We supply actuators to builders of farm, access and material-handling machines. They need an electric linear actuator that replaces a small hydraulic cylinder: it hangs between two pins, pushes and pulls, and works outdoors in rain, dust and wash-down. The machine has only a two-wire 24 V supply, which it reverses to change direction. The actuator must stop by itself at both ends of travel and when it is blocked, and must then be free to back away. It must hold its load with the power off. After a power failure, a mechanic must be able to move it with a common hand tool.

This is a mid-priced product. Cost matters, but a leak or a dropped load costs our customers more. Processes and suppliers are open.

| Need | Target or limit |
|---|---|
| Yearly volume | 20,000 |
| Force, push and pull | 5,500 N at 25% duty |
| Speed at that force | 6.1 mm/s |
| Stroke | 225 mm |
| Pin centres, retracted | 410 mm at most |
| Cross-section anywhere | 170 x 90 mm at most |
| Mass with cable | 5 kg at most |
| Supply | 24 V DC, 19 to 32 V, 10 A slow fuse |
| Sealing and air temperature | IP66, -25 to +65 °C |
| Pull on the supply cable | 100 N |
| Machine's pins | 1/2 inch; the front pin is square to the rear one |
| Machine's lugs | 8 mm thick, 11 mm radius about the pin |

The designer's answer:

**What 5,500 N at 6.1 mm/s asks for**

The output is only 5,500 x 0.0061 = 34 W. Holding the load unpowered is what shapes the drive. A ball screw of 4 mm lead would need about 3.9 N m, but it runs backwards under load, so a brake alone would have to hold it. A trapezoidal screw wastes power and mostly holds itself. I choose Tr16 x 4 in C45 with a phosphor bronze nut. At 35% efficiency it needs 5,500 x 0.004 / (2π x 0.35) = 10 N m at 91.5 rpm.

Pushing at full stroke, 258 mm of screw stands in compression between bearing and nut. On its 11.5 mm core it buckles at 26.7 kN. Tr12 x 3 would buckle at 8.0 kN, which is just where I want the overload cut-off, so it is out.

**Where the motor goes**

A 115 W brushed motor is 59 mm across and, with its holding brake, 122 mm long. In line with the screw it would take the pins from 369 to about 491 mm, over the 410 limit. I stand it beside the tube, 74.5 mm from the rod. A worm drive at about 50% efficiency would ask 10 / (39.9 x 0.5) = 0.50 N m of a motor that gives 0.3 continuously and perhaps 0.4 at 25% duty. Spur gears lose far less: 0.3 x 39.9 x 0.89 = 10.6 N m at the screw, or 5.8 kN.

Two spur stages would need 6.3:1 each. With a 12-tooth pinion of module 1.25, the last wheel would be 95 mm across, wider than the 90 mm allowed. Three stages fit: 15:46, 13:39 and 12:52, at modules 0.8, 1 and 1.25. The pinions have positive profile shift against undercutting, and the wheels the same negative shift, so the centre distances stay standard. Wheels and clusters are pressed and sintered, which suits their straight teeth at 20,000 a year. The motor pinion is hobbed from 16MnCr5, because it also needs a cross-pin and a 5 mm hexagon socket for the hand key.

**Keeping the thrust short**

One 3202 double-row bearing takes thrust both ways. At 8 kN its equivalent static load is 0.76 x 8 = 6.1 kN, against a rating of 7. In push, the screw's collar presses through the output gear's hub and the bearing straight onto the rear clevis. In pull, the bearing draws on a 3.6 mm lip in the lower housing, at 8,000 / (π x 35 x 3.6) = 20 MPa in shear, and four M5 screws pass the load to the clevis. The gear teeth and the tube see none of it. Zinc creeps when warm, so whether the lip and the screws' threads hold a lasting 5.5 kN pull at 65 °C has still to be worked out.

Both gearbox halves are zinc die castings. They carry the seats and threads, and a wall of about 1.6 mm beside the second wheel, and zinc fills such sections well. I accept the weight. The motor cover and rear clevis are A380 aluminium. The zinc halves have 1° of draft outside and 1.5° inside, and are machined only at sealing faces, seats and drilled or tapped holes.

**A rod that may not turn**

The machine's lug could hold the rod against the screw's torque, but then the rod would spin freely before it is fitted. A rod with a flat or key would be hard to seal. So the rod is round, a 27.5 mm stainless tube, and a guide on the nut runs on four ribs inside the extruded tube. The ribs take 10 N m at a radius of 17.6 mm, 568 N over four flanks of about 14 x 1.7 mm, or 6 MPa.

The nut turns 62 W into heat while it moves, 16 W on average at 25% duty. I estimate 128 °C at the nut in air of 65 °C, still to be tested. That rules out acetal, so the guide is glass-filled nylon, with 0.4 mm of room to swell toward the bore.

The rod's wall is thinnest at its threaded ends: 134 mm² behind the end chamfers, or 60 MPa at 8 kN. The front clevis, turned from 6061, has about 138 mm² beside its pin, or 58 MPa. Its slot has a round end, so a square-edged 8 mm lug has 11.8 mm of depth for its 11 mm radius.

**Stopping without heavy switches**

Two microswitches in a channel of the tube end the stroke. Their gold contacts carry 0.1 A, and the motor takes 6.8 A, so they feed only the coil of a 16 A relay and the electronics that control it. The relay cuts the motor and shorts it. Diodes choose the switch by polarity, so the rod can always back off. A controller on the same board drops the relay above 9.4 A, about 8 kN. Hard stops stand 2.5 mm beyond each cut-off: the screw's collar, and a bronze disc on its tip.

Three thin wires run down the channel, under a lid and through a duct that keeps them off the gears. The supply cable enters the cover through a rubber sleeve squeezed by a hollow screw.

**Water out, air in**

Each stroke moves 134 cm³ of air in 37 s. A sealed case would pump water past its seals, so a porous PTFE plug lets it breathe, at about 20 mbar. The case, cover and tube joints have nitrile gaskets, squeezed 22 to 23% between metal stops. A U-cup with a wiper lip seals the rod.

**Building and repairing it**

The upper housing is the base. Screw, nut, guide and rod are built as one ram. Switch strip, wires and lid go into the open socket, then the ram, and the tube slides over them. Front cap, front clevis, board and motor follow, then the gears and the lower housing, then bearing, lock nut and rear clevis. The cover comes last, over the cable. Once the cable's hollow screw is loosened, five screws open the cover to reach the board. Changing the motor means taking off the rear clevis and the glued bearing nut and opening the gearbox, and the ram's threads are glued too, so a worn nut means a new ram.

**Check against the brief**

- Force: to be tested; 5.8 kN by calculation, which rests on the screw's 35% efficiency.
- Speed at that force: to be tested, as it has no margin; 3,650 / 39.9 x 4 / 60 = 6.1 mm/s by calculation at 24 V.
- Stroke: 225 mm nominal, to be tested; the switches' scatter can shift each end by about 1 mm. Pin centres: met, 369 mm.
- Cross-section: met, 151.5 x 79 mm.
- Mass: met, about 4.75 kg with cable, 0.23 kg of it for the holding brake and the cover's extra height over it.
- Supply: 7.0 A at rated load, 0.2 A of it for the brake, is inside the fuse. The start, 27 A at 24 V and 36 A at 32 V, lasts about 0.2 s. Pull-in of relay and brake at 19 V is to be tested.
- Pins and lugs: met, 12.8 mm holes and 8.2 mm slots, with the pins square to each other.
- Holding: met by calculation, except that the zinc's creep under a lasting pull is still open. The thread locks down to a friction of 0.088. Below that only the brushes' drag would help, to about 0.05, and vibration could let the load creep. So the motor has a spring-applied brake on its back. Even a frictionless thread would ask only 5,500 x 0.004 / (2π x 39.9) = 0.09 N m of it; it gives 0.2, which the hand key can still slip. Its coil lies across the motor's terminals, so it opens at either polarity and closes when the relay drops.
- IP66 and -25 to +65 °C: to be tested. Full duty at 65 °C is the hard case for nut and guide, and for the limit switches in the same tube: they are rated to 85 °C, so the heat that reaches them must be worked out first.
- End stops, and blocking on the move: to be tested.
- Starting against a jam: missed. The current limit ignores the starting peak, so the force can briefly exceed 8 kN: 27 A gives about 27 / 9.4 x 8 = 23 kN, and the 36 A of a 32 V supply 31 kN, while the bearing is good for 7 / 0.76 = 9.2 kN. Before release the board must be made to hold the motor to 9.4 A from the first instant, and to drop the relay if the current stays there. A relay can't hold a current, so power switches that work at either polarity, their cooling and their room on the board have to be worked out. The brake then needs a feed ahead of them, because a stalled motor held to 9.4 A gets only 9.4 x 24 / 27 = 8.4 V, too little to open it. Whether the full load still starts on that, and whether a jam stays under 9.2 kN if the screw does better than 35%, has to be tested. The model still has the board that ignores the starting peak.
- Hand drive: it moves the rod, but slowly and not yet safely at the ends: 56.25 x 39.9 = about 2,240 turns for a stroke, against the brake's 0.2 N m and with no cut-off at the ends. At a hard stop, 0.3 x 9.2 / 5.8 + 0.2 = 0.7 N m on the key already loads the bearing to its limit, so the hand drive needs a torque limiter, which isn't designed yet.
- Cable pull: to be tested. I estimate 130 N, but the free sleeve has more volume than its box, so the jacket must give before the screw seats: about 1,080 mm³ against 970 round the cable. The 9 mm sleeve must be shortened, or its 8 mm box deepened, before that test.
- Volume: the processes suit 20,000 a year. Price: not costed; parts and assembly must be priced before release.

Two more weak spots. At full stroke the rod is guided over only 40 mm, so the clevis rocks about 2 mm and the actuator shouldn't carry side load. The tube's outer grooves can take reed sensors, but the ram has no magnet to trip them.

design.py (build123d, millimetres) builds the pieces and their assembly, and ends with product, the parts list, where each made piece names the folder of its shop programs. Its other words: bodies: what moves as one, the first standing still; joins: how the copies of a body hold; joints: a tree, each at 0 in the pose drawn; couples: gears, screws, belts and cables; followers: pushed along until they touch; cables: drawn only; order: each copy with the way it comes from, and how far; show: about six seconds of the product at work; stands: false if it is held, hung or bolted down; mounted: what a wall, door or bench holds; carries: the load of its use; yearly: how many are made in a year; spec: the ratings, loads, sizes and flows of such a product; drives: what moves each axis; tools: tool points with their payload. Part 1 of 3:

FILE: design.py
"""Sealed 24 V rod actuator, 5.5 kN: z runs along the rod, x toward the motor."""
import functools
import math

from build123d import *


def polar(r, angle, about=(0, 0)):
    return (about[0] + r * math.cos(math.radians(angle)), about[1] + r * math.sin(math.radians(angle)))


def slope(angle):
    return math.tan(math.radians(angle))


def both_sides(*points):
    return [(x, side * y) for x, y in points for side in (-1, 1)]


# Stroke and pins
STROKE, PIN_CENTRES = 225, 369
OVERTRAVEL = 2.5  # from each cut-off to its hard stop
PIN_HOLE, SLOT_W, SLOT_DEPTH = 12.8, 8.2, 15
REAR_PIN_Z = 12.5
FRONT_PIN_Z = REAR_PIN_Z + PIN_CENTRES

# Gearbox, outside
CASE_R, MOTOR_X, NOSE_X, NOSE_R, CORNER_R = 39.5, 74.5, -37.5, 96, 8
MOTOR_AT = (MOTOR_X, 0)
ROOT_Z, PAD_Z, BASE_Z, BEVEL_Z, SPLIT_Z, ROOF_Z, DECK_Z, RIM_Z = 34, 40, 44, 49, 62, 77.5, 80, 101.5
DRAFT, CORE_DRAFT, PIN_DRAFT = 1, 1.5, 2.5  # outer walls, inner walls, bosses and cored holes
WALL, FLOOR, ROOT_R = 3, 2.5, 0.5  # ROOT_R: in the castings' inside corners
DECK_EDGE_R, COVE_R, BLEND_R = 2, 1.3, 3  # BLEND_R: upright, between the collar and the motor bay
RISER_X, RISER_ANGLE, RISER_R = 18.5, 52.5, 6  # where the motor bay's slanted wall leaves the side, its angle to it, and the corner's radius
COLLAR_NOSE_X, COLLAR_CORNER, COLLAR_SIDE, COLLAR_END = -34, (-32, 15.5), (-12, 24.8), (10, 25)
CASE_SCREWS = [((-23.5, 31.5), 135), ((20, 34), 90), (polar(34, 59, MOTOR_AT), 59)]  # place, and the way out to the wall
CASE_SCREWS = [((x, side * y), side * way) for (x, y), way in CASE_SCREWS for side in (-1, 1)]
HEAD_SEAT_Z, HEAD_NOTCH_R = 49.5, 4.5
PAD_R, PAD_TAPER, PLUG_PAD_D, TONGUE_X, TONGUE_W = 8, 22, 24, 24, 12
SPLIT_INSET, RIM_INSET = (ROOF_Z - SPLIT_Z) * slope(DRAFT), (RIM_Z - ROOF_Z) * slope(DRAFT)

# Motor cover
COVER_DRAFT, COVER_CORE_DRAFT, COVER_ROOF = 1.4, 1.1, 2.5
FLANGE_Z, EAVE_Z, CROWN_Z, EAVE_R = 106.5, 204, 209.5, 2.5
SHOULDER_Z, SHOULDER_SLOPE, SHOULDER_R, SHOULDER_EDGE_R = 172, 4, 9, 1.2  # its height at the motor's axis, and its fall toward the tube
HOLLOW_X, HOLLOW_R, TUBE_CLEAR_R = 24.5, 52, 26  # the hollow face that wraps round the tube
RELIEF_PCR, RELIEF_R, RELIEF_DRAFT = 36, 3.2, 0.5
RELIEFS = [(polar(RELIEF_PCR, way, MOTOR_AT), way) for way in (-106, 0, 106)]
EAR_SCREWS = both_sides((13.8, 26.3))
COVER_SCREWS = [at for at, _ in RELIEFS] + EAR_SCREWS
CAP_AT, OUTLET_AT = both_sides((31.5, 26))
OUTLET_D, OUTLET_Z, OUTLET_FLANGE, OUTLET_HOLE, OUTLET_WALL = 20, 171.5, 3, 13, 3
OUTLET_NOSE, OUTLET_SQUEEZE, VENT_D, VENT_T, VENT_SQUEEZE, VENT_SLOT = 4, 0.4, 8, 3, 0.2, (4, 1.2)  # the cap holds the breather
GLAND_D, GLAND_PITCH, GLAND_THREAD, GLAND_L, GLAND_RELIEF, GLAND_NOSE, GLAND_FLATS, GLAND_BOSS_D = 16, 1.5, 9.5, 7, (13.8, 2), 2.5, 17, 20.5  # M16 x 1.5 cable gland thread, EN 60423
CABLE_HOLE, CABLE_SEAL_L, CABLE_SEAL_GAP, CABLE_SQUEEZE = 8.2, 9, 8, 0.15  # the seal's length, free and fitted
GLAND_BORE, GLAND_FLOOR_Z = GLAND_D - GLAND_PITCH, OUTLET_Z - GLAND_L - GLAND_NOSE - CABLE_SEAL_GAP

# Outer tube and front cap
TUBE_Z0, CAP_Z = 88, 349.5  # its foot stands in the collar
TUBE_GASKET_T, TUBE_GASKET_GAP = 1.5, 1.15  # free and fitted
TUBE_Z1 = CAP_Z - TUBE_GASKET_GAP
TUBE_L = TUBE_Z1 - TUBE_Z0
TUBE_R, CHANNEL_X, CHANNEL_W, CHANNEL_CROWN_R, CHANNEL_CORNER_R = 21.2, -29, 28, 110, 2.5
PORT_XY, PORT_R, PORT_CORE, PORT_SLIT = 15.4, 3.3, 2.5, 1.2
PORTS = both_sides((-PORT_XY, PORT_XY), (PORT_XY, PORT_XY))
LIP_W, GROOVE_MOUTH, GROOVE_FOOT, GROOVE_Y = 17.2, 11.8, 13, 18.2  # dovetail grooves for reed sensors
BORE_R, BORE_FLATS, ROOM_X, ROOM_W = 19, 32.8, -26.6, 24
RAIL_X, RAIL_T, RAIL_H = -24.1, 1, 1.2  # ribs that hold the switch carrier
KEY_RIB_R, KEY_RIB_W = 16.4, 4  # tip and width of the four ribs that key the rod
STANDOFF_FROM = 0.8  # pads on the outer side of each port set the gasket's gap
CAP_T, CONE_D, CONE_TOP_D, CONE_H = 3, 40, 34.4, 3.5

# Rod and clevises
ROD_D, ROD_BORE = 27.5, 22
SEAM_Z = FRONT_PIN_Z - 18
NOSE_TOP, NOSE_ROUND, NOSE_EDGE_R = 12.5, 14, 4  # the front clevis's tip above its pin, its radius, and its turned edge
REAR_W, REAR_ROOT_D, EAR_DRAFT, FLANGE_D, FLANGE_LAND, FLANGE_TAPER = 25.4, 46, 2.5, 58, 2, 19.5

# Gear train: module, teeth of pinion and wheel, profile shift; 39.9 to 1 in all
STAGE_1, STAGE_2, STAGE_3 = (0.8, 15, 46, 0.4), (1, 13, 39, 0.35), (1.25, 12, 52, 0.4)
STAGES = (STAGE_1, STAGE_2, STAGE_3)
CENTRES_1, CENTRES_2, CENTRES_3 = (m * (pinion + wheel) / 2 for m, pinion, wheel, _ in STAGES)
RATIO_1, RATIO_2, RATIO_3 = (wheel / pinion for _, pinion, wheel, _ in STAGES)
PRESSURE_ANGLE, BACKLASH, GEAR_LEAD_IN = 20, 0.06, 0.3  # backlash: off each gear's tooth
SECOND_AT = polar(CENTRES_3, 18)


def bearing_of(a, b):
    return math.degrees(math.atan2(b[1] - a[1], b[0] - a[0]))


SPAN = math.dist(SECOND_AT, MOTOR_AT)
FIRST_AT = polar(CENTRES_2, bearing_of(SECOND_AT, MOTOR_AT) - math.degrees(math.acos((CENTRES_2**2 + SPAN**2 - CENTRES_1**2) / (2 * CENTRES_2 * SPAN))), SECOND_AT)

# Levels of the gears and their bearings
BUSH_D, BUSH_OD, BUSH_L, BUSH_SUNK = 6, 10, 8, 0.2  # needle bearings HK0608, pressed in below their faces
BUSH_SEAT_D = BUSH_OD - 0.02  # 10 R7: a drawn cup takes its size from its seat
BUSH_BOSS_D, SHIM_OD, SHIM_T, END_FLOAT = 15, 12, 0.5, 0.5
BUSH_SEAT, LOW_BUSH_TOP = BUSH_L + BUSH_SUNK, 52.5
LOW_BUSH_Z = LOW_BUSH_TOP - BUSH_SEAT
WHEEL_1_Z, WHEEL_1_W, FIRST_L = LOW_BUSH_TOP + SHIM_T, 5, 13.5  # the first cluster holds its upper shim above the second wheel, however both float
WHEEL_2_Z, WHEEL_2_W, SECOND_L = 59.2, 6, 16
FIRST_BUSH_Z, SECOND_BUSH_Z = (top + END_FLOAT + SHIM_T for top in (WHEEL_1_Z + FIRST_L, WHEEL_2_Z + SECOND_L))
JOURNAL_D, SEAT_D, SHAFT_COLLAR_D = BUSH_D - 0.01, BUSH_D + 0.02, 9
OUTPUT_Z, OUTPUT_W, OUTPUT_HUB_D, OUTPUT_HOLE_D, OUTPUT_HOLE_R, OUTPUT_HOLES = 66.4, 8.6, 23.5, 11, 19.5, 6
KEY_B, KEY_L, KEY_SHAFT_DEPTH, KEY_HUB_DEPTH = 5, 12, 3, 2.3  # DIN 6885 A
BEARING_D, BEARING_OD, BEARING_W, BEARING_RING_D, BEARING_Z = 15, 35, 15.9, 21.5, 45.5  # 3202, C0 7 kN: 8 kN of thrust count as 6.1
BEARING_TOP = BEARING_Z + BEARING_W
KEY_Z = (BEARING_TOP + OUTPUT_Z + OUTPUT_W) / 2
LIP_Z, LIP_HOLE, BEARING_BOSS_D = 65, 29, 41
WHEEL_2_ROOM_D, WHEEL_2_ROOM_Z = 41.7, WHEEL_2_Z - 0.8  # the bearing's boss is hollowed for the second wheel

# Housings, inside
PITCH = {3: 0.5, 4: 0.7, 5: 0.8, 8: 1.25}  # ISO metric coarse
CLEAR = {3: 3.4, 4: 4.5, 5: 5.5}
DRILL_POINT = 0.3
LUG_R, LOW_LUG_R, RELIEF_LUG_R, INSIDE_R = 5, 6, 4.9, 1.2
GASKET_T, GASKET_GAP = 2, 1.55  # free and fitted between milled faces: a sheet of 1.8 to 2.2 is squeezed by 14 to 30%
GASKET_W, GASKET_OVERHANG, GASKET_PLAY = 2, 1.1, 0.15
DOWELS, DOWEL_D, DOWEL_L, DOWEL_HOLE = [((36, -34), -90), ((56, 34), 90)], 4, 10, 5.5
DOWEL_CORE_D, DOWEL_CORE_L = 3.4, 13.5
ROOF_CORES = [(both_sides((12.5, 24.5)), 7, 88.5), (both_sides((18, 23.3)), 5.6, 97), (both_sides((22.3, 11.5)), 4.6, 93), (both_sides((-22.8, 17)), 4, 88),
              ([polar(33.6, way, MOTOR_AT) for _, way in RELIEFS], 4, 89)]  # places, diameter, top
BAY_FLOOR_Z, SOCKET_Z, SOCKET_PLAY = 80.5, TUBE_Z0 - TUBE_GASKET_GAP, 0.55
DRAIN_D, DRAIN_Y = 2.5, 18  # from the collar's far side into the foot of the tube's socket
DRAIN_Z = SOCKET_Z + DRAIN_D / 2 + 0.15
HOLLOW_AT = (HOLLOW_X - HOLLOW_R, 0)
TROUGH_Z, TROUGH_R, TROUGH_FLATS, TROUGH_X, TROUGH_W, TROUGH_TAB_R, TROUGH_TAB_W = 81, 19.3, 33.3, -27.1, 25, 18.2, 3.4
PORT_SEAT_Z, PORT_SEAT_D, PORT_RING = 79.5, 8, (3.6, 7.5, 1)
HUB_D, HUB_Z, NECK_BUSH_D, NECK_BUSH_OD, NECK_BUSH_L = 26, 83.5, 20, 22, 8
NECK_Z = HUB_Z - NECK_BUSH_L
WINDOW_X0, WINDOW_X1, WINDOW_W, WINDOW_Z, DUCT_WALL = 16.5, 30, 14, 85.2, 1.2
DUCT_SCREW, DUCT_TAB_T, DUCT_BOSS_Z, M3_BOSS_D = (40, -2), 1.5, 85, 6.6
LID_Z, LID_T, LID_X, LID_PLAY, LID_POST_R, LID_POST = 82.3, 1, -17.2, 0.35, 17.15, (1.3, 3)
CASE_THREAD, COVER_THREAD, CLEVIS_THREAD, BOARD_THREAD, PORT_THREAD = 13.6, 8.3, 12.8, 7.7, 11  # depths
CLEVIS_SCREWS, CLEVIS_SEAT_Z, CLEVIS_NOTCH_R, CLEVIS_LUG_Z = both_sides((-12, 20.5), (12, 20.5)), 39.5, 4.8, 61.5
POCKET_D, POCKET_W, POCKET_Z = 26.4, 20.5, 30
PLUG_D, PLUG_L, PLUG_HEAD_D, PLUG_HEAD_T, PLUG_SEAL_T = 10, 8, 14, 3, 1  # DIN 908, M10 x 1, flush with its pad
PLUG_SEAT_Z, PLUG_RECESS_D, PLUG_BOSS_D, PLUG_BOSS_Z = PAD_Z + PLUG_HEAD_T + PLUG_SEAL_T, 15, 16, 52
CORD, CORD_DEPTH, CORD_GROOVE = 1.5, 1.15, 2.1  # both O-rings

# Motor and pinion
MOTOR_D, MOTOR_L, PILOT_D, PILOT_H = 59, 92, 25, 2.5
HOLD_D, HOLD_L, HOLD_DISC_D, HOLD_DISC_Z, HOLD_DISC_T = 37, 30, 30, 5.2, 3.6  # the holding brake on the motor's back, and its disc
MOTOR_SCREWS = both_sides((MOTOR_X, 20))
MOTOR_SHAFT_D, MOTOR_END_D, MOTOR_END_L = 8, 6, 10
TAB_Y, TAB_Z, TAB_L = 6, 80, 5
PINION_Z, PINION_W, PINION_L, PINION_HUB_D, HEX_KEY, HEX_DEPTH, CROSS_PIN_D, CROSS_PIN_Z = 53.4, 6.5, 17, 10.4, 5.05, 6.5, 2, 12
UPPER_SEATS = [((0, 0), NECK_BUSH_OD, NECK_Z, NECK_BUSH_L), (MOTOR_AT, PILOT_D, ROOF_Z, BAY_FLOOR_Z - ROOF_Z),
               (FIRST_AT, BUSH_SEAT_D, FIRST_BUSH_Z, BUSH_SEAT), (SECOND_AT, BUSH_SEAT_D, SECOND_BUSH_Z, BUSH_SEAT)]  # place, bore, mouth, depth

# Screw, nut and guides
ACME_D, LEAD, ACME_ANGLE, CREST_GAP = 16, 4, 30, 0.25  # Tr16 x 4 7H/7e, DIN 103; like every thread, it is drawn plain
ACME_BLANK_D = 13.75  # it goes into the rolls at its pitch diameter; one lead of it stays above the collar
SHOULDER_AT, COLLAR_TOP, NECK_D = OUTPUT_Z + OUTPUT_W, HUB_Z + 0.3, NECK_BUSH_D - 0.05  # the screw's collar runs in the neck bush, and is the nut's lower stop
NUT_Z, NUT_L, NUT_FLANGE_D, NUT_FLANGE_T, NUT_HEX, GUIDE_L = COLLAR_TOP + OVERTRAVEL, 28, 29, 3, 25, 14
NUT_MOUTH_D, NUT_MOUTH_L = ACME_D + 0.6, LEAD + 1.5
SPANNER_HOLES, SPANNER_HOLE_D, SPANNER_HOLE_L = [(-11.5, 0), (11.5, 0)], 3, 2.5  # a pin spanner holds the nut while the rod is screwed on
ROD_Z = NUT_Z + GUIDE_L
ROD_THREAD_D, FINE_PITCH, ROD_THREAD_L, RELIEF_D, RELIEF_L = 24, 1, 15, 22.4, 2  # M24 x 1 at both ends of the rod: eight turns carry 5.5 kN at 13 MPa
ROD_MINOR_D, ROD_MINOR_L = ROD_THREAD_D - FINE_PITCH, ROD_THREAD_L + 2  # bored true before the thread is cut
STUB_L, STUB_GROOVE_D, STUB_GROOVE_L, STUB_HOLLOW_D, STUB_FLOOR, ROD_MOUTH_D, ROD_MOUTH_L = 11.5, 21.9, 2.5, 16, 2, 24.2, 3
SCREW_Z, TAIL_RELIEF_D, TAIL_RELIEF_L, TAIL_KEY, TAIL_KEY_L = 37.5, 13.6, 2, 6, 7  # M15 x 1; a 6 mm key, ISO 2936, holds the tail while its nut is tightened
WASHER_D, WASHER_T, LOCK_NUT_D, LOCK_NUT_T, LOCK_NUT_SLOT = 21, 1, 25, 5, (2, 4)  # DIN 988 and DIN 981 KM2
JOURNAL_Z = BEARING_Z + 0.5
TIP_Z, TIP_SCREW, TIP_THREAD = NUT_Z + NUT_L + STROKE + OVERTRAVEL, 8, 14.5
TIP_GUIDE_D, TIP_GUIDE_T, TIP_HOLE = ROD_BORE - 0.6, 7.5, 8.2
GUIDE_X, GUIDE_PLAY, GUIDE_RELIEF = 17, 0.1, 0.4  # its half width along x; its play a side on the ribs' flanks, and its room to swell toward their tips and the bore
GUIDE_PRESS = 0.03  # it is pressed onto the nut: the hexagon takes the torque, a skirt centres it, and the rod's end holds it on the flange
CAM_X, CAM_Y, CAM_T, CAM_L, CAM_FLAT, CAM_ANGLE = -23, -8.4, 3.2, 11.8, 4, 37
ROD_BUSH_OD, ROD_BUSH_L, ROD_BUSH_PLAY, ROD_BUSH_GAP, SPIGOT_L = 30.5, 9.7, 0.06, 1.5, 10  # guide ring of 9.7 x 1.5 strip
SEAL_OD, SEAL_GROOVE_W, SEAL_COVER_T, SEAL_SQUEEZE, SEAL_LIP, SEAL_LAND, CAP_BORE, CAP_MOUTH_D = 33, 3.2, 0.9, 0.25, 0.6, 0.9, 28.2, 30
CAP_TOP, BUSH_GROOVE_W = CAP_T + CONE_H, ROD_BUSH_L + 0.2
SEAL_Z = CAP_TOP - SEAL_COVER_T - SEAL_GROOVE_W  # above the cap's underside
BUSH_GROOVE_Z = SEAL_Z - SEAL_LAND - BUSH_GROOVE_W

# Limit switches (Omron SS, simulated roller) and their carrier
SWITCH_L, SWITCH_H, SWITCH_T, SWITCH_FOOT, SWITCH_PITCH, SWITCH_HOLE = 19.8, 10.2, 6.4, 2.9, 9.5, 2.35
LEVER_HINGE, LEVER_W, LEVER_FREE, BUMP_AT, BUMP_R, PLUNGER_X = (-8.6, 7.6), 3.6, 12.5, (14.5, 0.6), 1.3, -2.5
LUG_XS, LUG_L = (-8, 0.8, 8), 3.5  # COM, NO, NC
OPERATE, CAM_GAP = 10.7, 9.5  # from the switch's holes: it trips at 9.9 to 11.5, and the cam's flat passes at 9.3 to 9.7 with all play; the lever flexes
CARRIER_X, CARRIER_T, CARRIER_W, CARRIER_END = ROOM_X + 0.2, 1.6, ROOM_W - 0.3, 15
CARRIER_Y = (ROOM_W - CARRIER_W) / 2  # the levers' springs hold it against this wall of the channel
PEG_D, PEG_DRAFT, STAKE_D, STAKE_H, RIB_Y, RIB_T, CLIPS, CLIP_W = SWITCH_HOLE - 0.07, 0.6, 4.4, 0.6, 7.1, 1.6, 4, 5
SWITCH_X, SWITCH_Y, CAM_Z = CARRIER_X + CARRIER_T, CAM_Y + CAM_GAP, NUT_Z + GUIDE_L / 2
LEVER_PRESSED = math.degrees(math.asin((OPERATE - LEVER_HINGE[1] - BUMP_AT[1] - BUMP_R) / BUMP_AT[0]))
TRIP = CAM_FLAT / 2 + (OPERATE - CAM_GAP - BUMP_R + BUMP_R / math.cos(math.radians(CAM_ANGLE))) / slope(CAM_ANGLE)  # from the cam's middle to the bump
LOW_SWITCH_Z = CAM_Z - TRIP + LEVER_HINGE[0] + BUMP_AT[0]
HIGH_SWITCH_Z = CAM_Z + STROKE + TRIP - LEVER_HINGE[0] - BUMP_AT[0]

# Cut-off board, with a relay and three headers: Molex Mega-Fit for the supply, JST VH for the motor and JST PH for the switches
BOARD_Z, BOARD_T, BOARD_X0, BOARD_X1, BOARD_W, BOARD_HOLE = 100, 1.6, 24, 54, 66, 3.2
BOARD_CUT_R, BOARD_HOLLOW_R = 30.6, 56.5  # round the motor, and round the bay's hollow wall
BOARD_SCREWS = both_sides((50, 27))
RELAY_AT, RELAY_SIZE, RELAY_ROWS, RELAY_COIL, RELAY_STEPS, RELAY_HOLE = (36.4, 0), (12.7, 29, 15.7), 7.5, -12.15, (0, 15.26, 20.3, 25.34), 1.3  # coil, NC, COM, NO
RELAY_PINS = [(side * RELAY_ROWS / 2, RELAY_COIL + step) for step in RELAY_STEPS for side in (1, -1)]
SUPPLY_AT, MEGA_PITCH, MEGA_HOLE, MEGA_PEG, MEGA_H, MEGA_MATED = (31.8, 19.4), 5.7, 1.8, (-3.48, 8.47), 14.8, 25
MOTOR_PLUG_AT, VH_PITCH, VH_HOLE, VH_BASE, VH_MATED = (42.1, 19.8), 3.96, 1.7, 3.2, 16.5
SWITCH_PLUG_AT, PH_PITCH, PH_HOLE, PH_H, PH_MATED = (30.5, -27.5), 2, 0.75, 6, 8
BRAKE_AT, BRAKE_PITCH, BRAKE_HOLE = (39.3, 29.2), 5.08, 1.2  # the upright braking resistor
SUPPLY_PINS = [(SUPPLY_AT[0], SUPPLY_AT[1] + k * MEGA_PITCH) for k in range(2)]
MOTOR_PINS = [(MOTOR_PLUG_AT[0], MOTOR_PLUG_AT[1] + side * VH_PITCH / 2) for side in (1, -1)]
SWITCH_PINS = [(SWITCH_PLUG_AT[0], SWITCH_PLUG_AT[1] + k * PH_PITCH) for k in (-1, 0, 1)]
CABLE_D, CORE_D, LEAD_D, WIRE_D = 7.5, 2.7, 2.3, 1


# ---------------------------------------------------------------- features and outlines

UP = (Align.CENTER, Align.CENTER, Align.MIN)
CUT = Mode.SUBTRACT


def post(places, d, z0, z1, angle=0, mode=Mode.ADD):
    """Round bosses or holes of diameter d at z0, which narrow by the draft angle toward z1."""
    end = d - 2 * abs(z1 - z0) * slope(angle)
    low, high = (d, end) if z1 > z0 else (end, d)
    with Locations(*[(x, y, min(z0, z1)) for x, y in places]):
        if angle:
            Cone(low / 2, high / 2, abs(z1 - z0), align=UP, mode=mode)
        else:
            Cylinder(d / 2, abs(z1 - z0), align=UP, mode=mode)


def prism(outline, z0, z1, angle=0, mode=Mode.ADD):
    """Extrudes an outline from z0 to z1; its walls lean in by the draft angle on the way."""
    way = (0, 0, 1 if z1 > z0 else -1)
    blocks = []
    for face in outline.faces():
        with BuildPart(mode=Mode.PRIVATE) as block:
            extrude(face.moved(Location((0, 0, z0))), abs(z1 - z0), dir=way)
            if angle:
                draft([f for f in block.faces() if abs(f.normal_at().Z) < 0.5], Plane((0, 0, z0), z_dir=way), angle)
        blocks.append(block.part)
    add(blocks, mode=mode)


def turned(points, mode=Mode.ADD):
    """Revolves a section of (radius, z) corners about the z axis."""
    with BuildSketch(Plane.XZ, mode=Mode.PRIVATE) as section:
        Polygon(*points, align=None)
    revolve(section.sketch, Axis.Z, mode=mode)


def lead_in(places, d, z, way, size=0.5):
    """Chamfers the mouth at z of holes that run up (way 1) or down (way -1) from there."""
    post(places, d + 2 * size, z, z + way * size, 45, CUT)


def drilled(places, d, z, way, depth):
    """Holes of full diameter to a depth, with the drill's point beyond."""
    post(places, d, z, z + way * depth, mode=CUT)
    with Locations(*[Location((x, y, z + way * depth), (0 if way > 0 else 180, 0, 0)) for x, y in places]):
        Cone(d / 2, 0, DRILL_POINT * d, align=UP, mode=CUT)


def tapped(places, size, z, way, depth):
    """Blind metric threads, drilled two pitches deeper."""
    post(places, size, z, z + way * depth, mode=CUT)
    drilled(places, size - PITCH[size], z, way, depth + 2 * PITCH[size])


def corners_near(sketch, points, within=1.5):
    return [v for v in sketch.vertices() if any(math.dist((v.X, v.Y), p) < within for p in points)]


def edges_at(part, z):
    return part.edges().filter_by(lambda e: abs(e.bounding_box().min.Z - z) < 0.01 and abs(e.bounding_box().max.Z - z) < 0.01)


def round_roots(part, *levels, r=ROOT_R):
    """Rounds the inside corners that lie at these levels."""
    def hollow(edge):
        across = (edge % 0.5).cross(Vector(0, 0, 0.1))
        return sum(part.is_inside(edge @ 0.5 + across * side + Vector(0, 0, up)) for side in (-1, 1) for up in (-0.05, 0.05)) == 3

    fillet([e for z in levels for e in edges_at(part, z) if hollow(e)], r)


ORIGIN = [(0, 0)]


def case_outline(inset=0):
    """The gearbox in plan: a crowned nose, straight sides and a round end about the motor."""
    r = CASE_R - inset
    with BuildSketch() as plan:
        with Locations((MOTOR_X, 0)):
            Rectangle(2 * NOSE_R, 2 * r, align=(Align.MAX, Align.CENTER))
        with Locations((NOSE_X + NOSE_R, 0)):
            Circle(NOSE_R - inset, mode=Mode.INTERSECT)
        fillet(plan.vertices().filter_by(lambda v: v.X < 0 and abs(v.Y) > 1), CORNER_R - inset)
        with Locations(MOTOR_AT):
            Circle(r)
    return plan.sketch


def bay_outline(inset=0, front_x=5):
    """The motor bay in plan: the case's round end and sides, and two slanted walls that run toward the tube."""
    r = CASE_R - inset
    corner = RISER_X + inset * slope(RISER_ANGLE / 2)
    front = r - (corner - front_x) * slope(RISER_ANGLE)
    with BuildSketch() as plan:
        with BuildLine():
            Polyline((MOTOR_X, r), (corner, r), (front_x, front), (front_x, -front), (corner, -r), (MOTOR_X, -r))
            ThreePointArc((MOTOR_X, -r), (MOTOR_X + r, 0), (MOTOR_X, r))
        make_face()
        fillet(corners_near(plan, both_sides((corner, r))), RISER_R - inset)
    return plan.sketch


def collar_outline():
    (near, far), (near_side, far_side), (near_end, far_end) = (both_sides(p) for p in (COLLAR_CORNER, COLLAR_SIDE, COLLAR_END))
    with BuildSketch() as plan:
        with BuildLine():
            ThreePointArc(far, (COLLAR_NOSE_X, 0), near)
            ThreePointArc(near, near_side, near_end)
            Line(near_end, far_end)
            ThreePointArc(far_end, far_side, far)
        make_face()
    return plan.sketch


def lugs(places, r, reach=12):
    """Round-ended lugs or notches, each open toward its wall."""
    with BuildSketch() as plan:
        for at, way in places:
            with Locations(polar(reach / 2, way, at)):
                SlotCenterToCenter(reach, 2 * r, rotation=way)
    return plan.sketch


def tube_outline(grow=0):
    """The outer tube's outside: a round body, the switch channel, four screw ports and two sensor grooves."""
    with BuildSketch() as plan:
        Rectangle(-2 * CHANNEL_X, CHANNEL_W + 2 * grow, align=(Align.MAX, Align.CENTER))
        with Locations((CHANNEL_X + CHANNEL_CROWN_R, 0)):
            Circle(CHANNEL_CROWN_R + grow, mode=Mode.INTERSECT)
        fillet(plan.vertices().filter_by(lambda v: v.X < -1 and abs(v.Y) > 1), CHANNEL_CORNER_R + grow)
        Circle(TUBE_R + grow)
        with Locations(*PORTS):
            Circle(PORT_R + grow)
        RectangleRounded(LIP_W + 2 * grow, 2 * (TUBE_R + grow), 1 + grow)
        for side in (-1, 1):
            floor, top = side * (GROOVE_Y + grow), side * (TUBE_R + 1)
            foot, mouth = GROOVE_FOOT / 2 - grow, GROOVE_MOUTH / 2 - grow
            Polygon(*[(-foot, floor), (foot, floor), (mouth, top), (-mouth, top)][::side], align=None, mode=CUT)
    return plan.sketch


def key_ribs(tip_r, width):
    """Four ribs that point inward from behind the screw ports"""
    with BuildSketch() as plan:
        with PolarLocations(tip_r, len(PORTS), 45):
            RectangleRounded(6, width, 0.4, align=(Align.MIN, Align.CENTER))
    return plan.sketch


def bore_outline(r=BORE_R, flats=BORE_FLATS, room_x=ROOM_X, room_w=ROOM_W, rib_r=KEY_RIB_R, rib_w=KEY_RIB_W):
    """The tube's inside: four ribs key the nut guide, and the switch channel opens off it"""
    with BuildSketch() as plan:
        Circle(r)
        Rectangle(2 * r, flats, mode=Mode.INTERSECT)
        with Locations((room_x / 2, 0)):
            RectangleRounded(-room_x, room_w, 0.4)
        add(key_ribs(rib_r, rib_w), mode=CUT)
    return plan.sketch


def trough_outline():
    """The room under the tube, and the opening of its gaskets: both stand back from the nut guide's way"""
    return softened(bore_outline(TROUGH_R, TROUGH_FLATS, TROUGH_X, TROUGH_W, TROUGH_TAB_R, TROUGH_TAB_W), 0.8)


def runner_outline(relief):
    """What fills the tube's bore and fits its four ribs"""
    with BuildSketch() as plan:
        Circle(BORE_R - relief)
        Rectangle(2 * GUIDE_X, BORE_FLATS - 2 * relief, mode=Mode.INTERSECT)
        add(key_ribs(KEY_RIB_R - relief, KEY_RIB_W + 2 * GUIDE_PLAY), mode=CUT)
    return plan.sketch


def standoffs(r, start=STANDOFF_FROM, apart=CHANNEL_W + 2 * GASKET_PLAY):
    """The outer side of each screw port, where metal meets metal beside the gasket, which keeps its width along the switch channel"""
    with BuildSketch() as plan:
        for at in PORTS:
            way = bearing_of((0, 0), at)
            with BuildSketch():
                with Locations(at):
                    Circle(r)
                with Locations(Location(polar(start, way, at), way)):
                    Rectangle(r, 2 * r, align=(Align.MIN, Align.CENTER), mode=Mode.INTERSECT)
        Rectangle(-CHANNEL_X, apart, align=(Align.MAX, Align.CENTER), mode=CUT)
    return plan.sketch


def pad_outline(grow=0):
    """The raised pad under the two gear shafts."""
    with BuildSketch() as plan:
        Polygon((TONGUE_X + PAD_R, -SECOND_AT[1]), FIRST_AT, SECOND_AT, (TONGUE_X + PAD_R, SECOND_AT[1]), align=None)
        offset(amount=PAD_R + grow)
    return plan.sketch


def pad_pocket():
    with BuildSketch() as plan:
        add(pad_outline(-3.6))
        Circle(FLANGE_D / 2 + 3.6, mode=CUT)
    return plan.sketch


def tongue_outline(grow=0):
    """The pad's tongue, which clocks the rear clevis."""
    with BuildSketch() as plan:
        with Locations((TONGUE_X - grow, 0)):
            RectangleRounded(10, TONGUE_W + 2 * grow, 1, align=(Align.MIN, Align.CENTER))
    return plan.sketch


def grown(outline, amount):
    with BuildSketch() as plan:
        add(outline)
        offset(amount=amount, mode=Mode.REPLACE)
    return plan.sketch


def softened(outline, r=INSIDE_R):
    """A room's outline with its corners rounded for the die."""
    return grown(grown(outline, -r), r)


def gear_room(lug_r=LUG_R):
    """The gearbox's inside at the split, round the lugs of its screws and dowels"""
    with BuildSketch() as plan:
        add(case_outline(SPLIT_INSET + WALL))
        add(lugs(CASE_SCREWS, lug_r), mode=CUT)
        add(lugs(DOWELS, LUG_R), mode=CUT)
    return softened(plan.sketch)


def bay_room():
    """The motor bay's inside at the cover's seam, round the lugs of the cover screws"""
    with BuildSketch() as plan:
        add(bay_outline(RIM_INSET + WALL))
        with Locations(HOLLOW_AT):
            Circle(HOLLOW_R + WALL, mode=CUT)
        add(lugs(RELIEFS, RELIEF_LUG_R), mode=CUT)
    return softened(plan.sketch)


def window_outline(grow=0):
    """The window that takes the switch wires from under the tube into the motor bay"""
    with BuildSketch() as plan:
        with Locations(((WINDOW_X0 + WINDOW_X1) / 2, 0)):
            RectangleRounded(WINDOW_X1 - WINDOW_X0 + 2 * grow, WINDOW_W + 2 * grow, 1 + grow)
    return plan.sketch


def gear_outline(module, teeth, shift):
    """Involute teeth, with a tooth on +x."""
    pitch_r = module * teeth / 2
    base_r = pitch_r * math.cos(math.radians(PRESSURE_ANGLE))
    tip_r, root_r = pitch_r + module * (1 + shift), pitch_r - module * (1.25 - shift)
    foot_r = max(base_r, root_r + 0.22 * module)

    def involute(r):
        pressure = math.acos(base_r / r)
        return math.tan(pressure) - pressure

    def half_tooth(r):
        thick = module * (math.pi / 2 + 2 * shift * slope(PRESSURE_ANGLE)) - BACKLASH
        return math.degrees(thick / (2 * pitch_r) + involute(pitch_r) - involute(r))

    radii = [foot_r + (tip_r - foot_r) * k for k in (0, 0.15, 0.4, 0.7, 1)]
    step = 360 / teeth
    with BuildLine() as tooth:
        Spline(*[polar(r, -half_tooth(r)) for r in radii])
        ThreePointArc(polar(tip_r, -half_tooth(tip_r)), (tip_r, 0), polar(tip_r, half_tooth(tip_r)))
        Spline(*[polar(r, half_tooth(r)) for r in radii[::-1]])
        ThreePointArc(polar(foot_r, half_tooth(foot_r)), polar(root_r, step / 2), polar(foot_r, step - half_tooth(foot_r)))
    return Face(Wire([edge.rotate(Axis.Z, k * step) for k in range(teeth) for edge in tooth.edges()]))


def pinion_outline(stage):
    module, teeth, _, shift = stage
    return gear_outline(module, teeth, shift)


def wheel_outline(stage):
    module, _, teeth, shift = stage
    return gear_outline(module, teeth, -shift)


def cover_body(wall=0):
    """The motor cover as one solid or, with a wall, the room inside it."""
    lean, roof = (COVER_CORE_DRAFT, COVER_ROOF) if wall else (COVER_DRAFT, 0)
    foot_r, eave_z = CASE_R - RIM_INSET - wall, EAVE_Z - roof
    eave_r = foot_r - (eave_z - RIM_Z) * slope(lean)
    with BuildPart() as body:
        prism(bay_outline(RIM_INSET + wall), RIM_Z, SHOULDER_Z + 5, lean)
        split(bisect_by=Plane((MOTOR_X, 0, SHOULDER_Z - roof), z_dir=(-slope(SHOULDER_SLOPE), 0, 1)), keep=Keep.BOTTOM)
        with BuildSketch(Plane.XZ) as dome:
            with BuildLine():
                Polyline((MOTOR_X, CROWN_Z - roof), (MOTOR_X, RIM_Z), (MOTOR_X + foot_r, RIM_Z), (MOTOR_X + eave_r, eave_z))
                TangentArc((MOTOR_X, CROWN_Z - roof), (MOTOR_X + eave_r, eave_z), tangent=(1, 0))
            make_face()
            fillet(corners_near(dome, [(MOTOR_X + eave_r, eave_z)]), EAVE_R)
        revolve(axis=Axis((MOTOR_X, 0, 0), (0, 0, 1)))
        for side in (-1, 1):  # the shoulder rounds over into each slanted wall
            with BuildSketch(riser_plane(side, RIM_INSET)) as corner:
                top = SHOULDER_Z - roof - (MOTOR_X - RISER_X - SHOULDER_R) * slope(SHOULDER_SLOPE)
                face = wall + (top - RIM_Z) * slope(lean)
                foot, end = (face - 2 * SHOULDER_R * slope(lean + 1), top - 2 * SHOULDER_R), (face + 2 * SHOULDER_R, top + 2 * SHOULDER_R * slope(SHOULDER_SLOPE + 2))
                Polygon(foot, (face + 0.2, top - 0.4), end, (foot[0] - 5, end[1]), (foot[0] - 5, foot[1]), align=None)
                fillet(corners_near(corner, [(face, top)]), SHOULDER_R - roof)
            extrude(amount=25, both=True, mode=CUT)
        if wall:
            post([HOLLOW_AT], 2 * (HOLLOW_R + wall), RIM_Z, SHOULDER_Z + 5, -lean, CUT)
        else:
            post([HOLLOW_AT], 2 * HOLLOW_R, FLANGE_Z, SHOULDER_Z + 5, -lean, CUT)
    return body.part


# ---------------------------------------------------------------- castings

CASE_SCREW_AT = [at for at, _ in CASE_SCREWS]
DOWEL_AT = [at for at, _ in DOWELS]


def room(outline, mouth_z, floor_z, angle=CORE_DRAFT, radius=0.6):
    """Cores out a drafted room with a rounded floor edge."""
    with BuildPart(mode=Mode.PRIVATE) as core:
        prism(outline, mouth_z, floor_z, angle)
        fillet(edges_at(core.part, floor_z), radius)
    add(core.part, mode=CUT)


def riser_plane(side, inset=0):
    """The upright plane square to a slanted wall of the bay, at the corner where it leaves the side; x runs inward."""
    inward = side * (RISER_ANGLE - 90)
    return Plane((RISER_X, side * (CASE_R - inset), 0), x_dir=(*polar(1, inward), 0), z_dir=(*polar(1, inward - 90), 0))


def collar_blends():
    """What fills the two upright corners between the collar and the motor bay's slanted walls."""
    with BuildSketch() as plan:
        add(collar_outline())
        add(bay_outline())
        fillet(corners_near(plan, both_sides(COLLAR_END), 3), BLEND_R)
    with BuildPart() as blends:
        for arc in plan.edges().filter_by(GeomType.CIRCLE).filter_by(lambda e: abs(e.radius - BLEND_R) < 0.01):
            centre = arc.arc_center
            with BuildSketch(mode=Mode.PRIVATE) as wedge:
                make_face(Wire.make_polygon([centre, *[centre + (arc @ k - centre) * 2 for k in (0, 0.5, 1)]]).edges())
            prism(wedge.sketch, DECK_Z - 0.5, RIM_Z)
            with BuildSketch(mode=Mode.PRIVATE) as hollow:
                with Locations(centre):
                    Circle(BLEND_R + (RIM_Z - ROOF_Z) * slope(DRAFT) + 0.03)
            room(hollow.sketch, RIM_Z, DECK_Z - 0.03, DRAFT, COVE_R)
    return blends.part


@functools.cache
def upper_casting():
    """The upper housing without its seats and tapped holes."""
    with BuildPart() as case:
        prism(case_outline(), ROOF_Z, DECK_Z, DRAFT)
        fillet(edges_at(case.part, DECK_Z), DECK_EDGE_R)
        prism(collar_outline(), ROOF_Z, RIM_Z, DRAFT)
        prism(bay_outline(), ROOF_Z, RIM_Z, DRAFT)
        fillet([e for e in edges_at(case.part, DECK_Z) if NOSE_X + 3 < e.center().X < 0 and abs(e.center().Y) < TUBE_CLEAR_R], COVE_R)
        for side in (-1, 1):  # the cove runs on along each slanted wall
            with BuildSketch(riser_plane(side).offset(side * 3)):
                with Locations((0.5, DECK_Z - 0.5)):
                    Rectangle(COVE_R + 0.3, COVE_R + 0.3, align=(Align.MAX, Align.MIN))
                with Locations((0.06 - COVE_R, DECK_Z + COVE_R - 0.02)):
                    Circle(COVE_R, mode=CUT)
            extrude(amount=side * 17)
        add(collar_blends())
        prism(case_outline(), ROOF_Z, SPLIT_Z, DRAFT)
        # Rooms for the gears, the motor and the tube, with rebates for the gaskets
        room(gear_room(), SPLIT_Z, ROOF_Z)
        prism(grown(gear_room(), GASKET_W + GASKET_PLAY), SPLIT_Z, SPLIT_Z + GASKET_GAP, mode=CUT)
        room(bay_room(), RIM_Z, BAY_FLOOR_Z)
        prism(grown(bay_room(), GASKET_W + GASKET_PLAY), RIM_Z, RIM_Z - GASKET_GAP, mode=CUT)
        prism(tube_outline(SOCKET_PLAY), RIM_Z, SOCKET_Z, 1.2, CUT)
        prism(standoffs(PORT_R + 0.35), SOCKET_Z, TUBE_Z0)
        prism(trough_outline(), SOCKET_Z, TROUGH_Z, CORE_DRAFT, CUT)
        # Bosses
        post(ORIGIN, HUB_D, HUB_Z, TROUGH_Z, -PIN_DRAFT)
        post(ORIGIN, HUB_D, NECK_Z, ROOF_Z, -PIN_DRAFT)
        post([DUCT_SCREW], M3_BOSS_D, DUCT_BOSS_Z, BAY_FLOOR_Z, -PIN_DRAFT)
        post([FIRST_AT], BUSH_BOSS_D, FIRST_BUSH_Z, ROOF_Z, -CORE_DRAFT)
        post([SECOND_AT], BUSH_BOSS_D, SECOND_BUSH_Z, ROOF_Z, -CORE_DRAFT)
        post([SECOND_AT], BUSH_BOSS_D - 0.5, SECOND_BUSH_Z + BUSH_SEAT + FLOOR + 0.5, BAY_FLOOR_Z, -PIN_DRAFT)
        post(BOARD_SCREWS, M3_BOSS_D, BOARD_Z, BAY_FLOOR_Z, -CORE_DRAFT)
        round_roots(case.part, TROUGH_Z, ROOF_Z, BAY_FLOOR_Z, r=0.35)
        # Wire window, cored holes and lightening cores
        prism(window_outline(), ROOF_Z, WINDOW_Z, CORE_DRAFT, CUT)
        post(PORTS, PORT_SEAT_D, ROOF_Z, PORT_SEAT_Z, PIN_DRAFT, CUT)
        post(MOTOR_SCREWS, CLEAR[5], BAY_FLOOR_Z, ROOF_Z, -PIN_DRAFT, CUT)
        for places, d, top in ROOF_CORES:
            with BuildSketch(mode=Mode.PRIVATE) as cores:
                with Locations(*places):
                    Circle(d / 2)
            room(cores.sketch, ROOF_Z, top, PIN_DRAFT)
        post(DOWEL_AT, DOWEL_CORE_D, SPLIT_Z, SPLIT_Z + DOWEL_CORE_L, CORE_DRAFT, CUT)
        room(lugs([((-7, side * 20.6), 0) for side in (-1, 1)], 2), ROOF_Z, SOCKET_Z - FLOOR, PIN_DRAFT)
        post([FIRST_AT], BUSH_D + 1, FIRST_BUSH_Z, ROOF_Z + 0.5, PIN_DRAFT, CUT)
        post([SECOND_AT], BUSH_D + 1, SECOND_BUSH_Z, SECOND_BUSH_Z + BUSH_SEAT + 1, PIN_DRAFT, CUT)
    return case.part


def make_upper_housing():
    with BuildPart() as case:
        add(upper_casting())
        for at, d, z, depth in UPPER_SEATS:  # H7, and R7 for the needle bearings
            post([at], d, z, z + depth, mode=CUT)
            lead_in([at], d, z, 1, 0.3)
        drilled(DOWEL_AT, DOWEL_D, SPLIT_Z, 1, DOWEL_HOLE + 1)
        lead_in(DOWEL_AT, DOWEL_D, SPLIT_Z, 1, 0.3)
        tapped(CASE_SCREW_AT[2:], 4, SPLIT_Z, 1, CASE_THREAD)
        post(CASE_SCREW_AT[:2], 4, SPLIT_Z, DECK_Z, mode=CUT)  # the two at the nose are tapped right through the deck
        tapped(COVER_SCREWS, 3, RIM_Z, -1, COVER_THREAD)
        tapped(BOARD_SCREWS, 3, BOARD_Z, -1, BOARD_THREAD)
        post([DUCT_SCREW], 3, ROOF_Z, DUCT_BOSS_Z, mode=CUT)
        post(PORTS, CLEAR[3], PORT_SEAT_Z, TUBE_Z0, mode=CUT)  # drilled, so that the lips of the bonded seals lie on metal
        with Locations((0, DRAIN_Y, DRAIN_Z)):
            Cylinder(DRAIN_D / 2, CASE_R, rotation=(-90, 0, 0), align=UP, mode=CUT)
    return case.part


@functools.cache
def lower_casting():
    """The lower housing without its seats and tapped holes."""
    floor_z = BASE_Z + FLOOR
    with BuildPart() as pad:
        prism(pad_outline(), BASE_Z, PAD_Z, PAD_TAPER)
        post(ORIGIN, FLANGE_D + 0.8, BASE_Z, PAD_Z, -PIN_DRAFT, CUT)
        prism(tongue_outline(), BASE_Z, PAD_Z, PIN_DRAFT)
    with BuildPart() as inside:
        prism(gear_room(LOW_LUG_R), SPLIT_Z, floor_z, CORE_DRAFT)
        with BuildPart(mode=Mode.INTERSECT):
            prism(case_outline(WALL + 0.3), BEVEL_Z + 1.5, floor_z, 40)
            prism(case_outline(), BEVEL_Z + 1.5, SPLIT_Z)
        prism(pad_pocket(), floor_z, PAD_Z + FLOOR, 10)
        post(ORIGIN, BEARING_BOSS_D, LIP_Z, PAD_Z, -CORE_DRAFT, CUT)
        post(CLEVIS_SCREWS, 2 * LUG_R, CLEVIS_LUG_Z, PAD_Z, -CORE_DRAFT, CUT)
        post([FIRST_AT, SECOND_AT], BUSH_BOSS_D, LOW_BUSH_TOP, PAD_Z, -PIN_DRAFT, CUT)
        post([MOTOR_AT], PLUG_BOSS_D, PLUG_BOSS_Z, floor_z, -10, CUT)
        prism(lugs([(polar(BEARING_OD / 2, way), way) for way in (90, 180, 270)], 1, 24), 56, PAD_Z, -CORE_DRAFT, CUT)  # ribs
    with BuildPart() as case:
        prism(case_outline(SPLIT_INSET), SPLIT_Z, BEVEL_Z, DRAFT)
        prism(case_outline((ROOF_Z - BEVEL_Z) * slope(DRAFT)), BEVEL_Z, BASE_Z, 43)
        add(pad.part)
        post([MOTOR_AT], PLUG_PAD_D, BASE_Z, PAD_Z, PAD_TAPER)
        prism(lugs(CASE_SCREWS, HEAD_NOTCH_R - 0.3), HEAD_SEAT_Z, PAD_Z, -PIN_DRAFT, CUT)
        add(inside.part, mode=CUT)
        round_roots(case.part, floor_z, HEAD_SEAT_Z)
        post(ORIGIN, BEARING_BOSS_D, LIP_Z, SPLIT_Z, -CORE_DRAFT)
        with BuildPart(mode=CUT):
            post([SECOND_AT], WHEEL_2_ROOM_D, WHEEL_2_ROOM_Z, LIP_Z, -CORE_DRAFT)
            post(ORIGIN, BEARING_BOSS_D + 2, WHEEL_2_ROOM_Z, LIP_Z, mode=Mode.INTERSECT)
        post(ORIGIN, LIP_HOLE, LIP_Z, BASE_Z, -PIN_DRAFT, CUT)
        post(CASE_SCREW_AT, CLEAR[4], SPLIT_Z, HEAD_SEAT_Z, -CORE_DRAFT, CUT)
        post(DOWEL_AT, DOWEL_CORE_D, SPLIT_Z, SPLIT_Z - DOWEL_CORE_L, CORE_DRAFT, CUT)
        post([FIRST_AT, SECOND_AT], BUSH_D + 1, LOW_BUSH_TOP, PAD_Z + FLOOR, PIN_DRAFT, CUT)
        post([MOTOR_AT], PLUG_RECESS_D, PLUG_SEAT_Z, PAD_Z, -PIN_DRAFT, CUT)
    return case.part


def make_lower_housing():
    with BuildPart() as case:
        add(lower_casting())
        post(ORIGIN, BEARING_OD, BASE_Z, BEARING_TOP, mode=CUT)  # H7 for the 3202 bearing
        lead_in(ORIGIN, BEARING_OD, BASE_Z, 1, 0.3)
        post([FIRST_AT, SECOND_AT], BUSH_SEAT_D, LOW_BUSH_Z, LOW_BUSH_TOP, mode=CUT)
        lead_in([FIRST_AT, SECOND_AT], BUSH_SEAT_D, LOW_BUSH_TOP, -1, 0.3)
        drilled(DOWEL_AT, DOWEL_D, SPLIT_Z, -1, DOWEL_HOLE)
        lead_in(DOWEL_AT, DOWEL_D, SPLIT_Z, -1, 0.3)
        tapped(CLEVIS_SCREWS, 5, BASE_Z, 1, CLEVIS_THREAD)
        post([MOTOR_AT], PLUG_D, PLUG_SEAT_Z, PLUG_BOSS_Z, mode=CUT)  # M10 x 1 for the manual drive's plug
    return case.part


@functools.cache
def cover_room():
    with BuildPart() as inside:
        add(cover_body(WALL))
        prism(lugs(RELIEFS, RELIEF_LUG_R), RIM_Z, CROWN_Z, -0.8, CUT)
        post([CAP_AT], OUTLET_D - 3.6, OUTLET_Z - 8, OUTLET_Z - OUTLET_WALL, PIN_DRAFT)
        post([OUTLET_AT], GLAND_BOSS_D, GLAND_FLOOR_Z - FLOOR, CROWN_Z, -CORE_DRAFT, CUT)
        for way in (90, bearing_of(OUTLET_AT, HOLLOW_AT)):  # webs tie the stuffing box to two walls
            prism(lugs([(OUTLET_AT, way)], GLAND_D / 2), GLAND_FLOOR_Z - FLOOR, CROWN_Z, -CORE_DRAFT, CUT)
    return inside.part


@functools.cache
def cover_casting():
    """The motor cover without the cable's stuffing box."""
    with BuildPart() as cover:
        add(cover_body())
        with BuildSketch(mode=Mode.PRIVATE) as clearance:  # the flange's two ears reach round the tube
            Circle(TUBE_CLEAR_R)
            with Locations(HOLLOW_AT):
                Circle(HOLLOW_R - 0.2, mode=Mode.INTERSECT)
        prism(clearance.sketch, RIM_Z, FLANGE_Z, -COVER_DRAFT, CUT)
        prism(lugs(RELIEFS, RELIEF_R), FLANGE_Z, CROWN_Z, -RELIEF_DRAFT, CUT)
        fillet([e for e in cover.edges() if e.length > 25 and abs(e.center().Z - SHOULDER_Z) < 5 and e.center().X < MOTOR_X - 15], SHOULDER_EDGE_R)
        round_roots(cover.part, FLANGE_Z, r=0.35)
        post([CAP_AT, OUTLET_AT], OUTLET_D, OUTLET_Z, OUTLET_Z - 5, -PIN_DRAFT)
        add(cover_room(), mode=CUT)
        post(COVER_SCREWS, CLEAR[3], FLANGE_Z, RIM_Z, -PIN_DRAFT, CUT)
        post([CAP_AT], OUTLET_HOLE, OUTLET_Z, OUTLET_Z - OUTLET_WALL, -PIN_DRAFT, CUT)
        post([OUTLET_AT], CABLE_HOLE, GLAND_FLOOR_Z, GLAND_FLOOR_Z - FLOOR, -PIN_DRAFT, CUT)
    return cover.part


def make_motor_cover():
    with BuildPart() as cover:
        add(cover_casting())
        post([OUTLET_AT], GLAND_BORE, OUTLET_Z, GLAND_FLOOR_Z, mode=CUT)
        post([OUTLET_AT], GLAND_D, OUTLET_Z, OUTLET_Z - GLAND_THREAD, mode=CUT)
    return cover.part

@functools.cache
def clevis_casting():
    """The rear clevis without its slot and pin hole."""
    with BuildPart() as clevis:
        reach = math.hypot(REAR_ROOT_D / 2, ROOT_Z - REAR_PIN_Z)
        touch = math.degrees(math.atan2(ROOT_Z - REAR_PIN_Z, REAR_ROOT_D / 2) - math.acos(REAR_PIN_Z / reach))
        right, left = polar(REAR_PIN_Z, touch, (0, REAR_PIN_Z)), polar(REAR_PIN_Z, 180 - touch, (0, REAR_PIN_Z))
        with BuildSketch(Plane.XZ):
            with BuildLine():
                Polyline(left, (-REAR_ROOT_D / 2, ROOT_Z), (REAR_ROOT_D / 2, ROOT_Z), right)
                ThreePointArc(right, (0, 0), left)
            make_face()
        extrude(amount=REAR_W / 2, both=True)
        draft(clevis.faces().filter_by(Axis.Y), Plane((0, 0, ROOT_Z), z_dir=(0, 0, -1)), EAR_DRAFT)
        fillet([e for e in clevis.edges() if abs(e.center().Y) > 5 and e.center().Z < ROOT_Z - 1], 1)
        post(ORIGIN, REAR_ROOT_D - 0.6, ROOT_Z, -1, PIN_DRAFT, Mode.INTERSECT)
        post(ORIGIN, FLANGE_D, BASE_Z, BASE_Z - FLANGE_LAND)
        post(ORIGIN, FLANGE_D, BASE_Z - FLANGE_LAND, ROOT_Z, FLANGE_TAPER)
        round_roots(clevis.part, ROOT_Z, r=1)
        post(ORIGIN, BEARING_OD - 0.15, BASE_Z, BEARING_Z, PIN_DRAFT)  # the spigot closes the bearing's seat
        with BuildSketch(mode=Mode.PRIVATE) as groove:
            Circle(BEARING_OD / 2 + CORD_GROOVE + 0.2)
            Circle(BEARING_OD / 2 + 0.2, mode=CUT)
        room(groove.sketch, BASE_Z, BASE_Z - CORD_DEPTH, PIN_DRAFT, 0.3)
        post(ORIGIN, LIP_HOLE, BEARING_Z, ROOT_Z + WALL, 3, CUT)
        with BuildSketch(mode=Mode.PRIVATE) as pocket:  # a hollow below the bearing nut and the screw's end
            Circle(POCKET_D / 2)
            Rectangle(POCKET_D, POCKET_W, mode=Mode.INTERSECT)
        room(pocket.sketch, ROOT_Z + WALL, POCKET_Z, 3, 1)
        prism(tongue_outline(0.2), BASE_Z, PAD_Z - 0.3, PIN_DRAFT, CUT)
        with BuildSketch(mode=Mode.PRIVATE) as cores:
            with PolarLocations(0, 2):
                SlotArc(CenterArc((0, 0), 23.2, -33, 66, mode=Mode.PRIVATE), 4.2)
            with PolarLocations(23.3, 2, 90):
                Circle(2.2)
        room(cores.sketch, BASE_Z, ROOT_Z + 2, 4, 1)
        prism(lugs([(at, bearing_of((0, 0), at)) for at in CLEVIS_SCREWS], CLEVIS_NOTCH_R), CLEVIS_SEAT_Z, ROOT_Z, -PIN_DRAFT, CUT)
        post(CLEVIS_SCREWS, CLEAR[5], CLEVIS_SEAT_Z, BASE_Z, -PIN_DRAFT, CUT)
    return clevis.part


def make_rear_clevis():
    with BuildPart() as clevis:
        add(clevis_casting())
        Box(FLANGE_D, SLOT_W, REAR_PIN_Z + SLOT_DEPTH, align=UP, mode=CUT)
        with Locations((0, 0, REAR_PIN_Z)):
            Cylinder(PIN_HOLE / 2, 2 * REAR_W, rotation=(90, 0, 0), mode=CUT)
    return clevis.part


@functools.cache
def cap_casting():
    """The front cap without its seats; z = 0 is its underside."""
    with BuildPart() as cap:
        prism(tube_outline(), 0, CAP_T, DRAFT)
        with BuildPart():
            post(ORIGIN, CONE_D, CAP_T, CAP_TOP, math.degrees(math.atan2(CONE_D - CONE_TOP_D, 2 * CONE_H)))
            with BuildSketch(mode=Mode.PRIVATE) as flats:
                Rectangle(2 * CONE_D, 2 * (GROOVE_Y - CAP_T * slope(DRAFT)) - 0.1)
            prism(flats.sketch, CAP_T, CAP_TOP, DRAFT, Mode.INTERSECT)
            post(PORTS, 6, CAP_T, CAP_TOP, -PIN_DRAFT, CUT)
        prism(softened(runner_outline(GUIDE_PLAY), 0.6), 0, -SPIGOT_L, DRAFT)  # the spigot
        round_roots(cap.part, 0, r=0.3)
        prism(standoffs(PORT_R), 0, -TUBE_GASKET_GAP)
        post(PORTS, CLEAR[3] - 0.2, CAP_T, -TUBE_GASKET_GAP, -PIN_DRAFT, CUT)
    return cap.part


def make_front_cap():
    with BuildPart() as cap:
        add(cap_casting())
        post(ORIGIN, CAP_BORE, -SPIGOT_L, SEAL_Z, mode=CUT)
        post(ORIGIN, CAP_MOUTH_D, SEAL_Z, CAP_TOP, mode=CUT)
        post(ORIGIN, ROD_BUSH_OD, BUSH_GROOVE_Z, BUSH_GROOVE_Z + BUSH_GROOVE_W, mode=CUT)  # bush and seal each lie in a groove of their own
        post(ORIGIN, SEAL_OD, SEAL_Z, SEAL_Z + SEAL_GROOVE_W, mode=CUT)
        lead_in(ORIGIN, CAP_MOUTH_D, CAP_TOP, -1, 0.3)
    return cap.part


# ---------------------------------------------------------------- tube, rod and screw


def tube_section():
    with BuildSketch() as section:
        add(tube_outline())
        add(bore_outline(), mode=CUT)
        with Locations(*both_sides((RAIL_X, ROOM_W / 2))):
            RectangleRounded(RAIL_T, 2 * RAIL_H, 0.4)
        with Locations(*PORTS):
            Circle(PORT_CORE / 2, mode=CUT)
        add(lugs([(at, bearing_of((0, 0), at)) for at in PORTS], PORT_SLIT / 2), mode=CUT)
    return section.sketch


def make_outer_tube():
    with BuildPart() as tube:
        prism(tube_section(), 0, TUBE_L)
        post(PORTS, 3, 0, PORT_THREAD, mode=CUT)
        post(PORTS, 3, TUBE_L, TUBE_L - PORT_THREAD, mode=CUT)
    return tube.part


def make_rod():
    length = SEAM_Z - ROD_Z
    with BuildPart() as rod:
        post(ORIGIN, ROD_D, 0, length)
        chamfer(rod.edges().filter_by(GeomType.CIRCLE), 0.3)
        post(ORIGIN, ROD_BORE, 0, length, mode=CUT)
        for z, way in ((0, 1), (length, -1)):  # both ends alike
            post(ORIGIN, ROD_MINOR_D, z, z + way * ROD_MINOR_L, mode=CUT)
            post(ORIGIN, ROD_THREAD_D, z, z + way * ROD_THREAD_L, mode=CUT)
            post(ORIGIN, ROD_MOUTH_D, z, z + way * ROD_MOUTH_L, mode=CUT)
            lead_in(ORIGIN, ROD_MOUTH_D, z, way, 0.3)
    return rod.part


def make_front_clevis():
    pin_z, r = FRONT_PIN_Z - SEAM_Z, ROD_D / 2
    with BuildPart() as clevis:
        post(ORIGIN, ROD_D, 0, pin_z + NOSE_TOP)
        fillet(edges_at(clevis.part, pin_z + NOSE_TOP), NOSE_EDGE_R)
        chamfer(edges_at(clevis.part, 0), 0.3)
        with BuildSketch(Plane.YZ):
            with Locations((0, pin_z + NOSE_TOP - NOSE_ROUND)):
                Circle(NOSE_ROUND)
                Rectangle(2 * NOSE_ROUND, 2 * pin_z, align=(Align.CENTER, Align.MAX))
        extrude(amount=ROD_D, both=True, mode=Mode.INTERSECT)
        with BuildSketch(Plane.XZ):
            with Locations((0, pin_z - SLOT_DEPTH + ROD_D)):
                SlotOverall(2 * ROD_D, SLOT_W, rotation=90)
        extrude(amount=r + 1, both=True, mode=CUT)
        with Locations((0, 0, pin_z)):
            Cylinder(PIN_HOLE / 2, 2 * ROD_D, rotation=(0, 90, 0), mode=CUT)
        # Hollow stub, M24 x 1, with the O-ring's groove as its run-out
        groove, thread, hollow = STUB_GROOVE_D / 2, ROD_THREAD_D / 2, STUB_HOLLOW_D / 2
        turned([(0, 0), (groove, 0), (groove, -STUB_GROOVE_L), (thread, -STUB_GROOVE_L), (thread, 0.7 - STUB_L), (thread - 0.7, -STUB_L), (hollow, -STUB_L), (hollow, -STUB_FLOOR), (0, -STUB_FLOOR)])
    return clevis.part


def make_lead_screw():
    """Tail, journal, collar and rolled thread; z = 0 is the end of its tail"""
    at = lambda z: z - SCREW_Z
    journal, relief, neck, blank, r = BEARING_D / 2, TAIL_RELIEF_D / 2, NECK_D / 2, ACME_BLANK_D / 2, ACME_D / 2
    with BuildPart() as screw:
        turned([(0, 0), (journal - 0.7, 0), (journal, 0.7), (journal, at(JOURNAL_Z) - TAIL_RELIEF_L), (relief, at(JOURNAL_Z) - TAIL_RELIEF_L), (relief, at(JOURNAL_Z)),
                (journal - 0.5, at(JOURNAL_Z)), (journal, at(JOURNAL_Z) + 0.5), (journal, at(SHOULDER_AT)), (neck - 0.3, at(SHOULDER_AT)), (neck, at(SHOULDER_AT) + 0.3), (neck, at(COLLAR_TOP)),
                (blank, at(COLLAR_TOP)), (blank, at(COLLAR_TOP) + LEAD), (r, at(COLLAR_TOP) + LEAD), (r, at(TIP_Z)), (0, at(TIP_Z))])
        with BuildSketch(Plane.YZ.offset(journal - KEY_SHAFT_DEPTH)):
            with Locations((0, at(KEY_Z))):
                SlotOverall(KEY_L, KEY_B, rotation=90)
        extrude(amount=KEY_B, mode=CUT)
        hex_socket(TAIL_KEY, TAIL_KEY_L, TAIL_KEY_L)
        tapped(ORIGIN, TIP_SCREW, at(TIP_Z), -1, TIP_THREAD)
    return screw.part
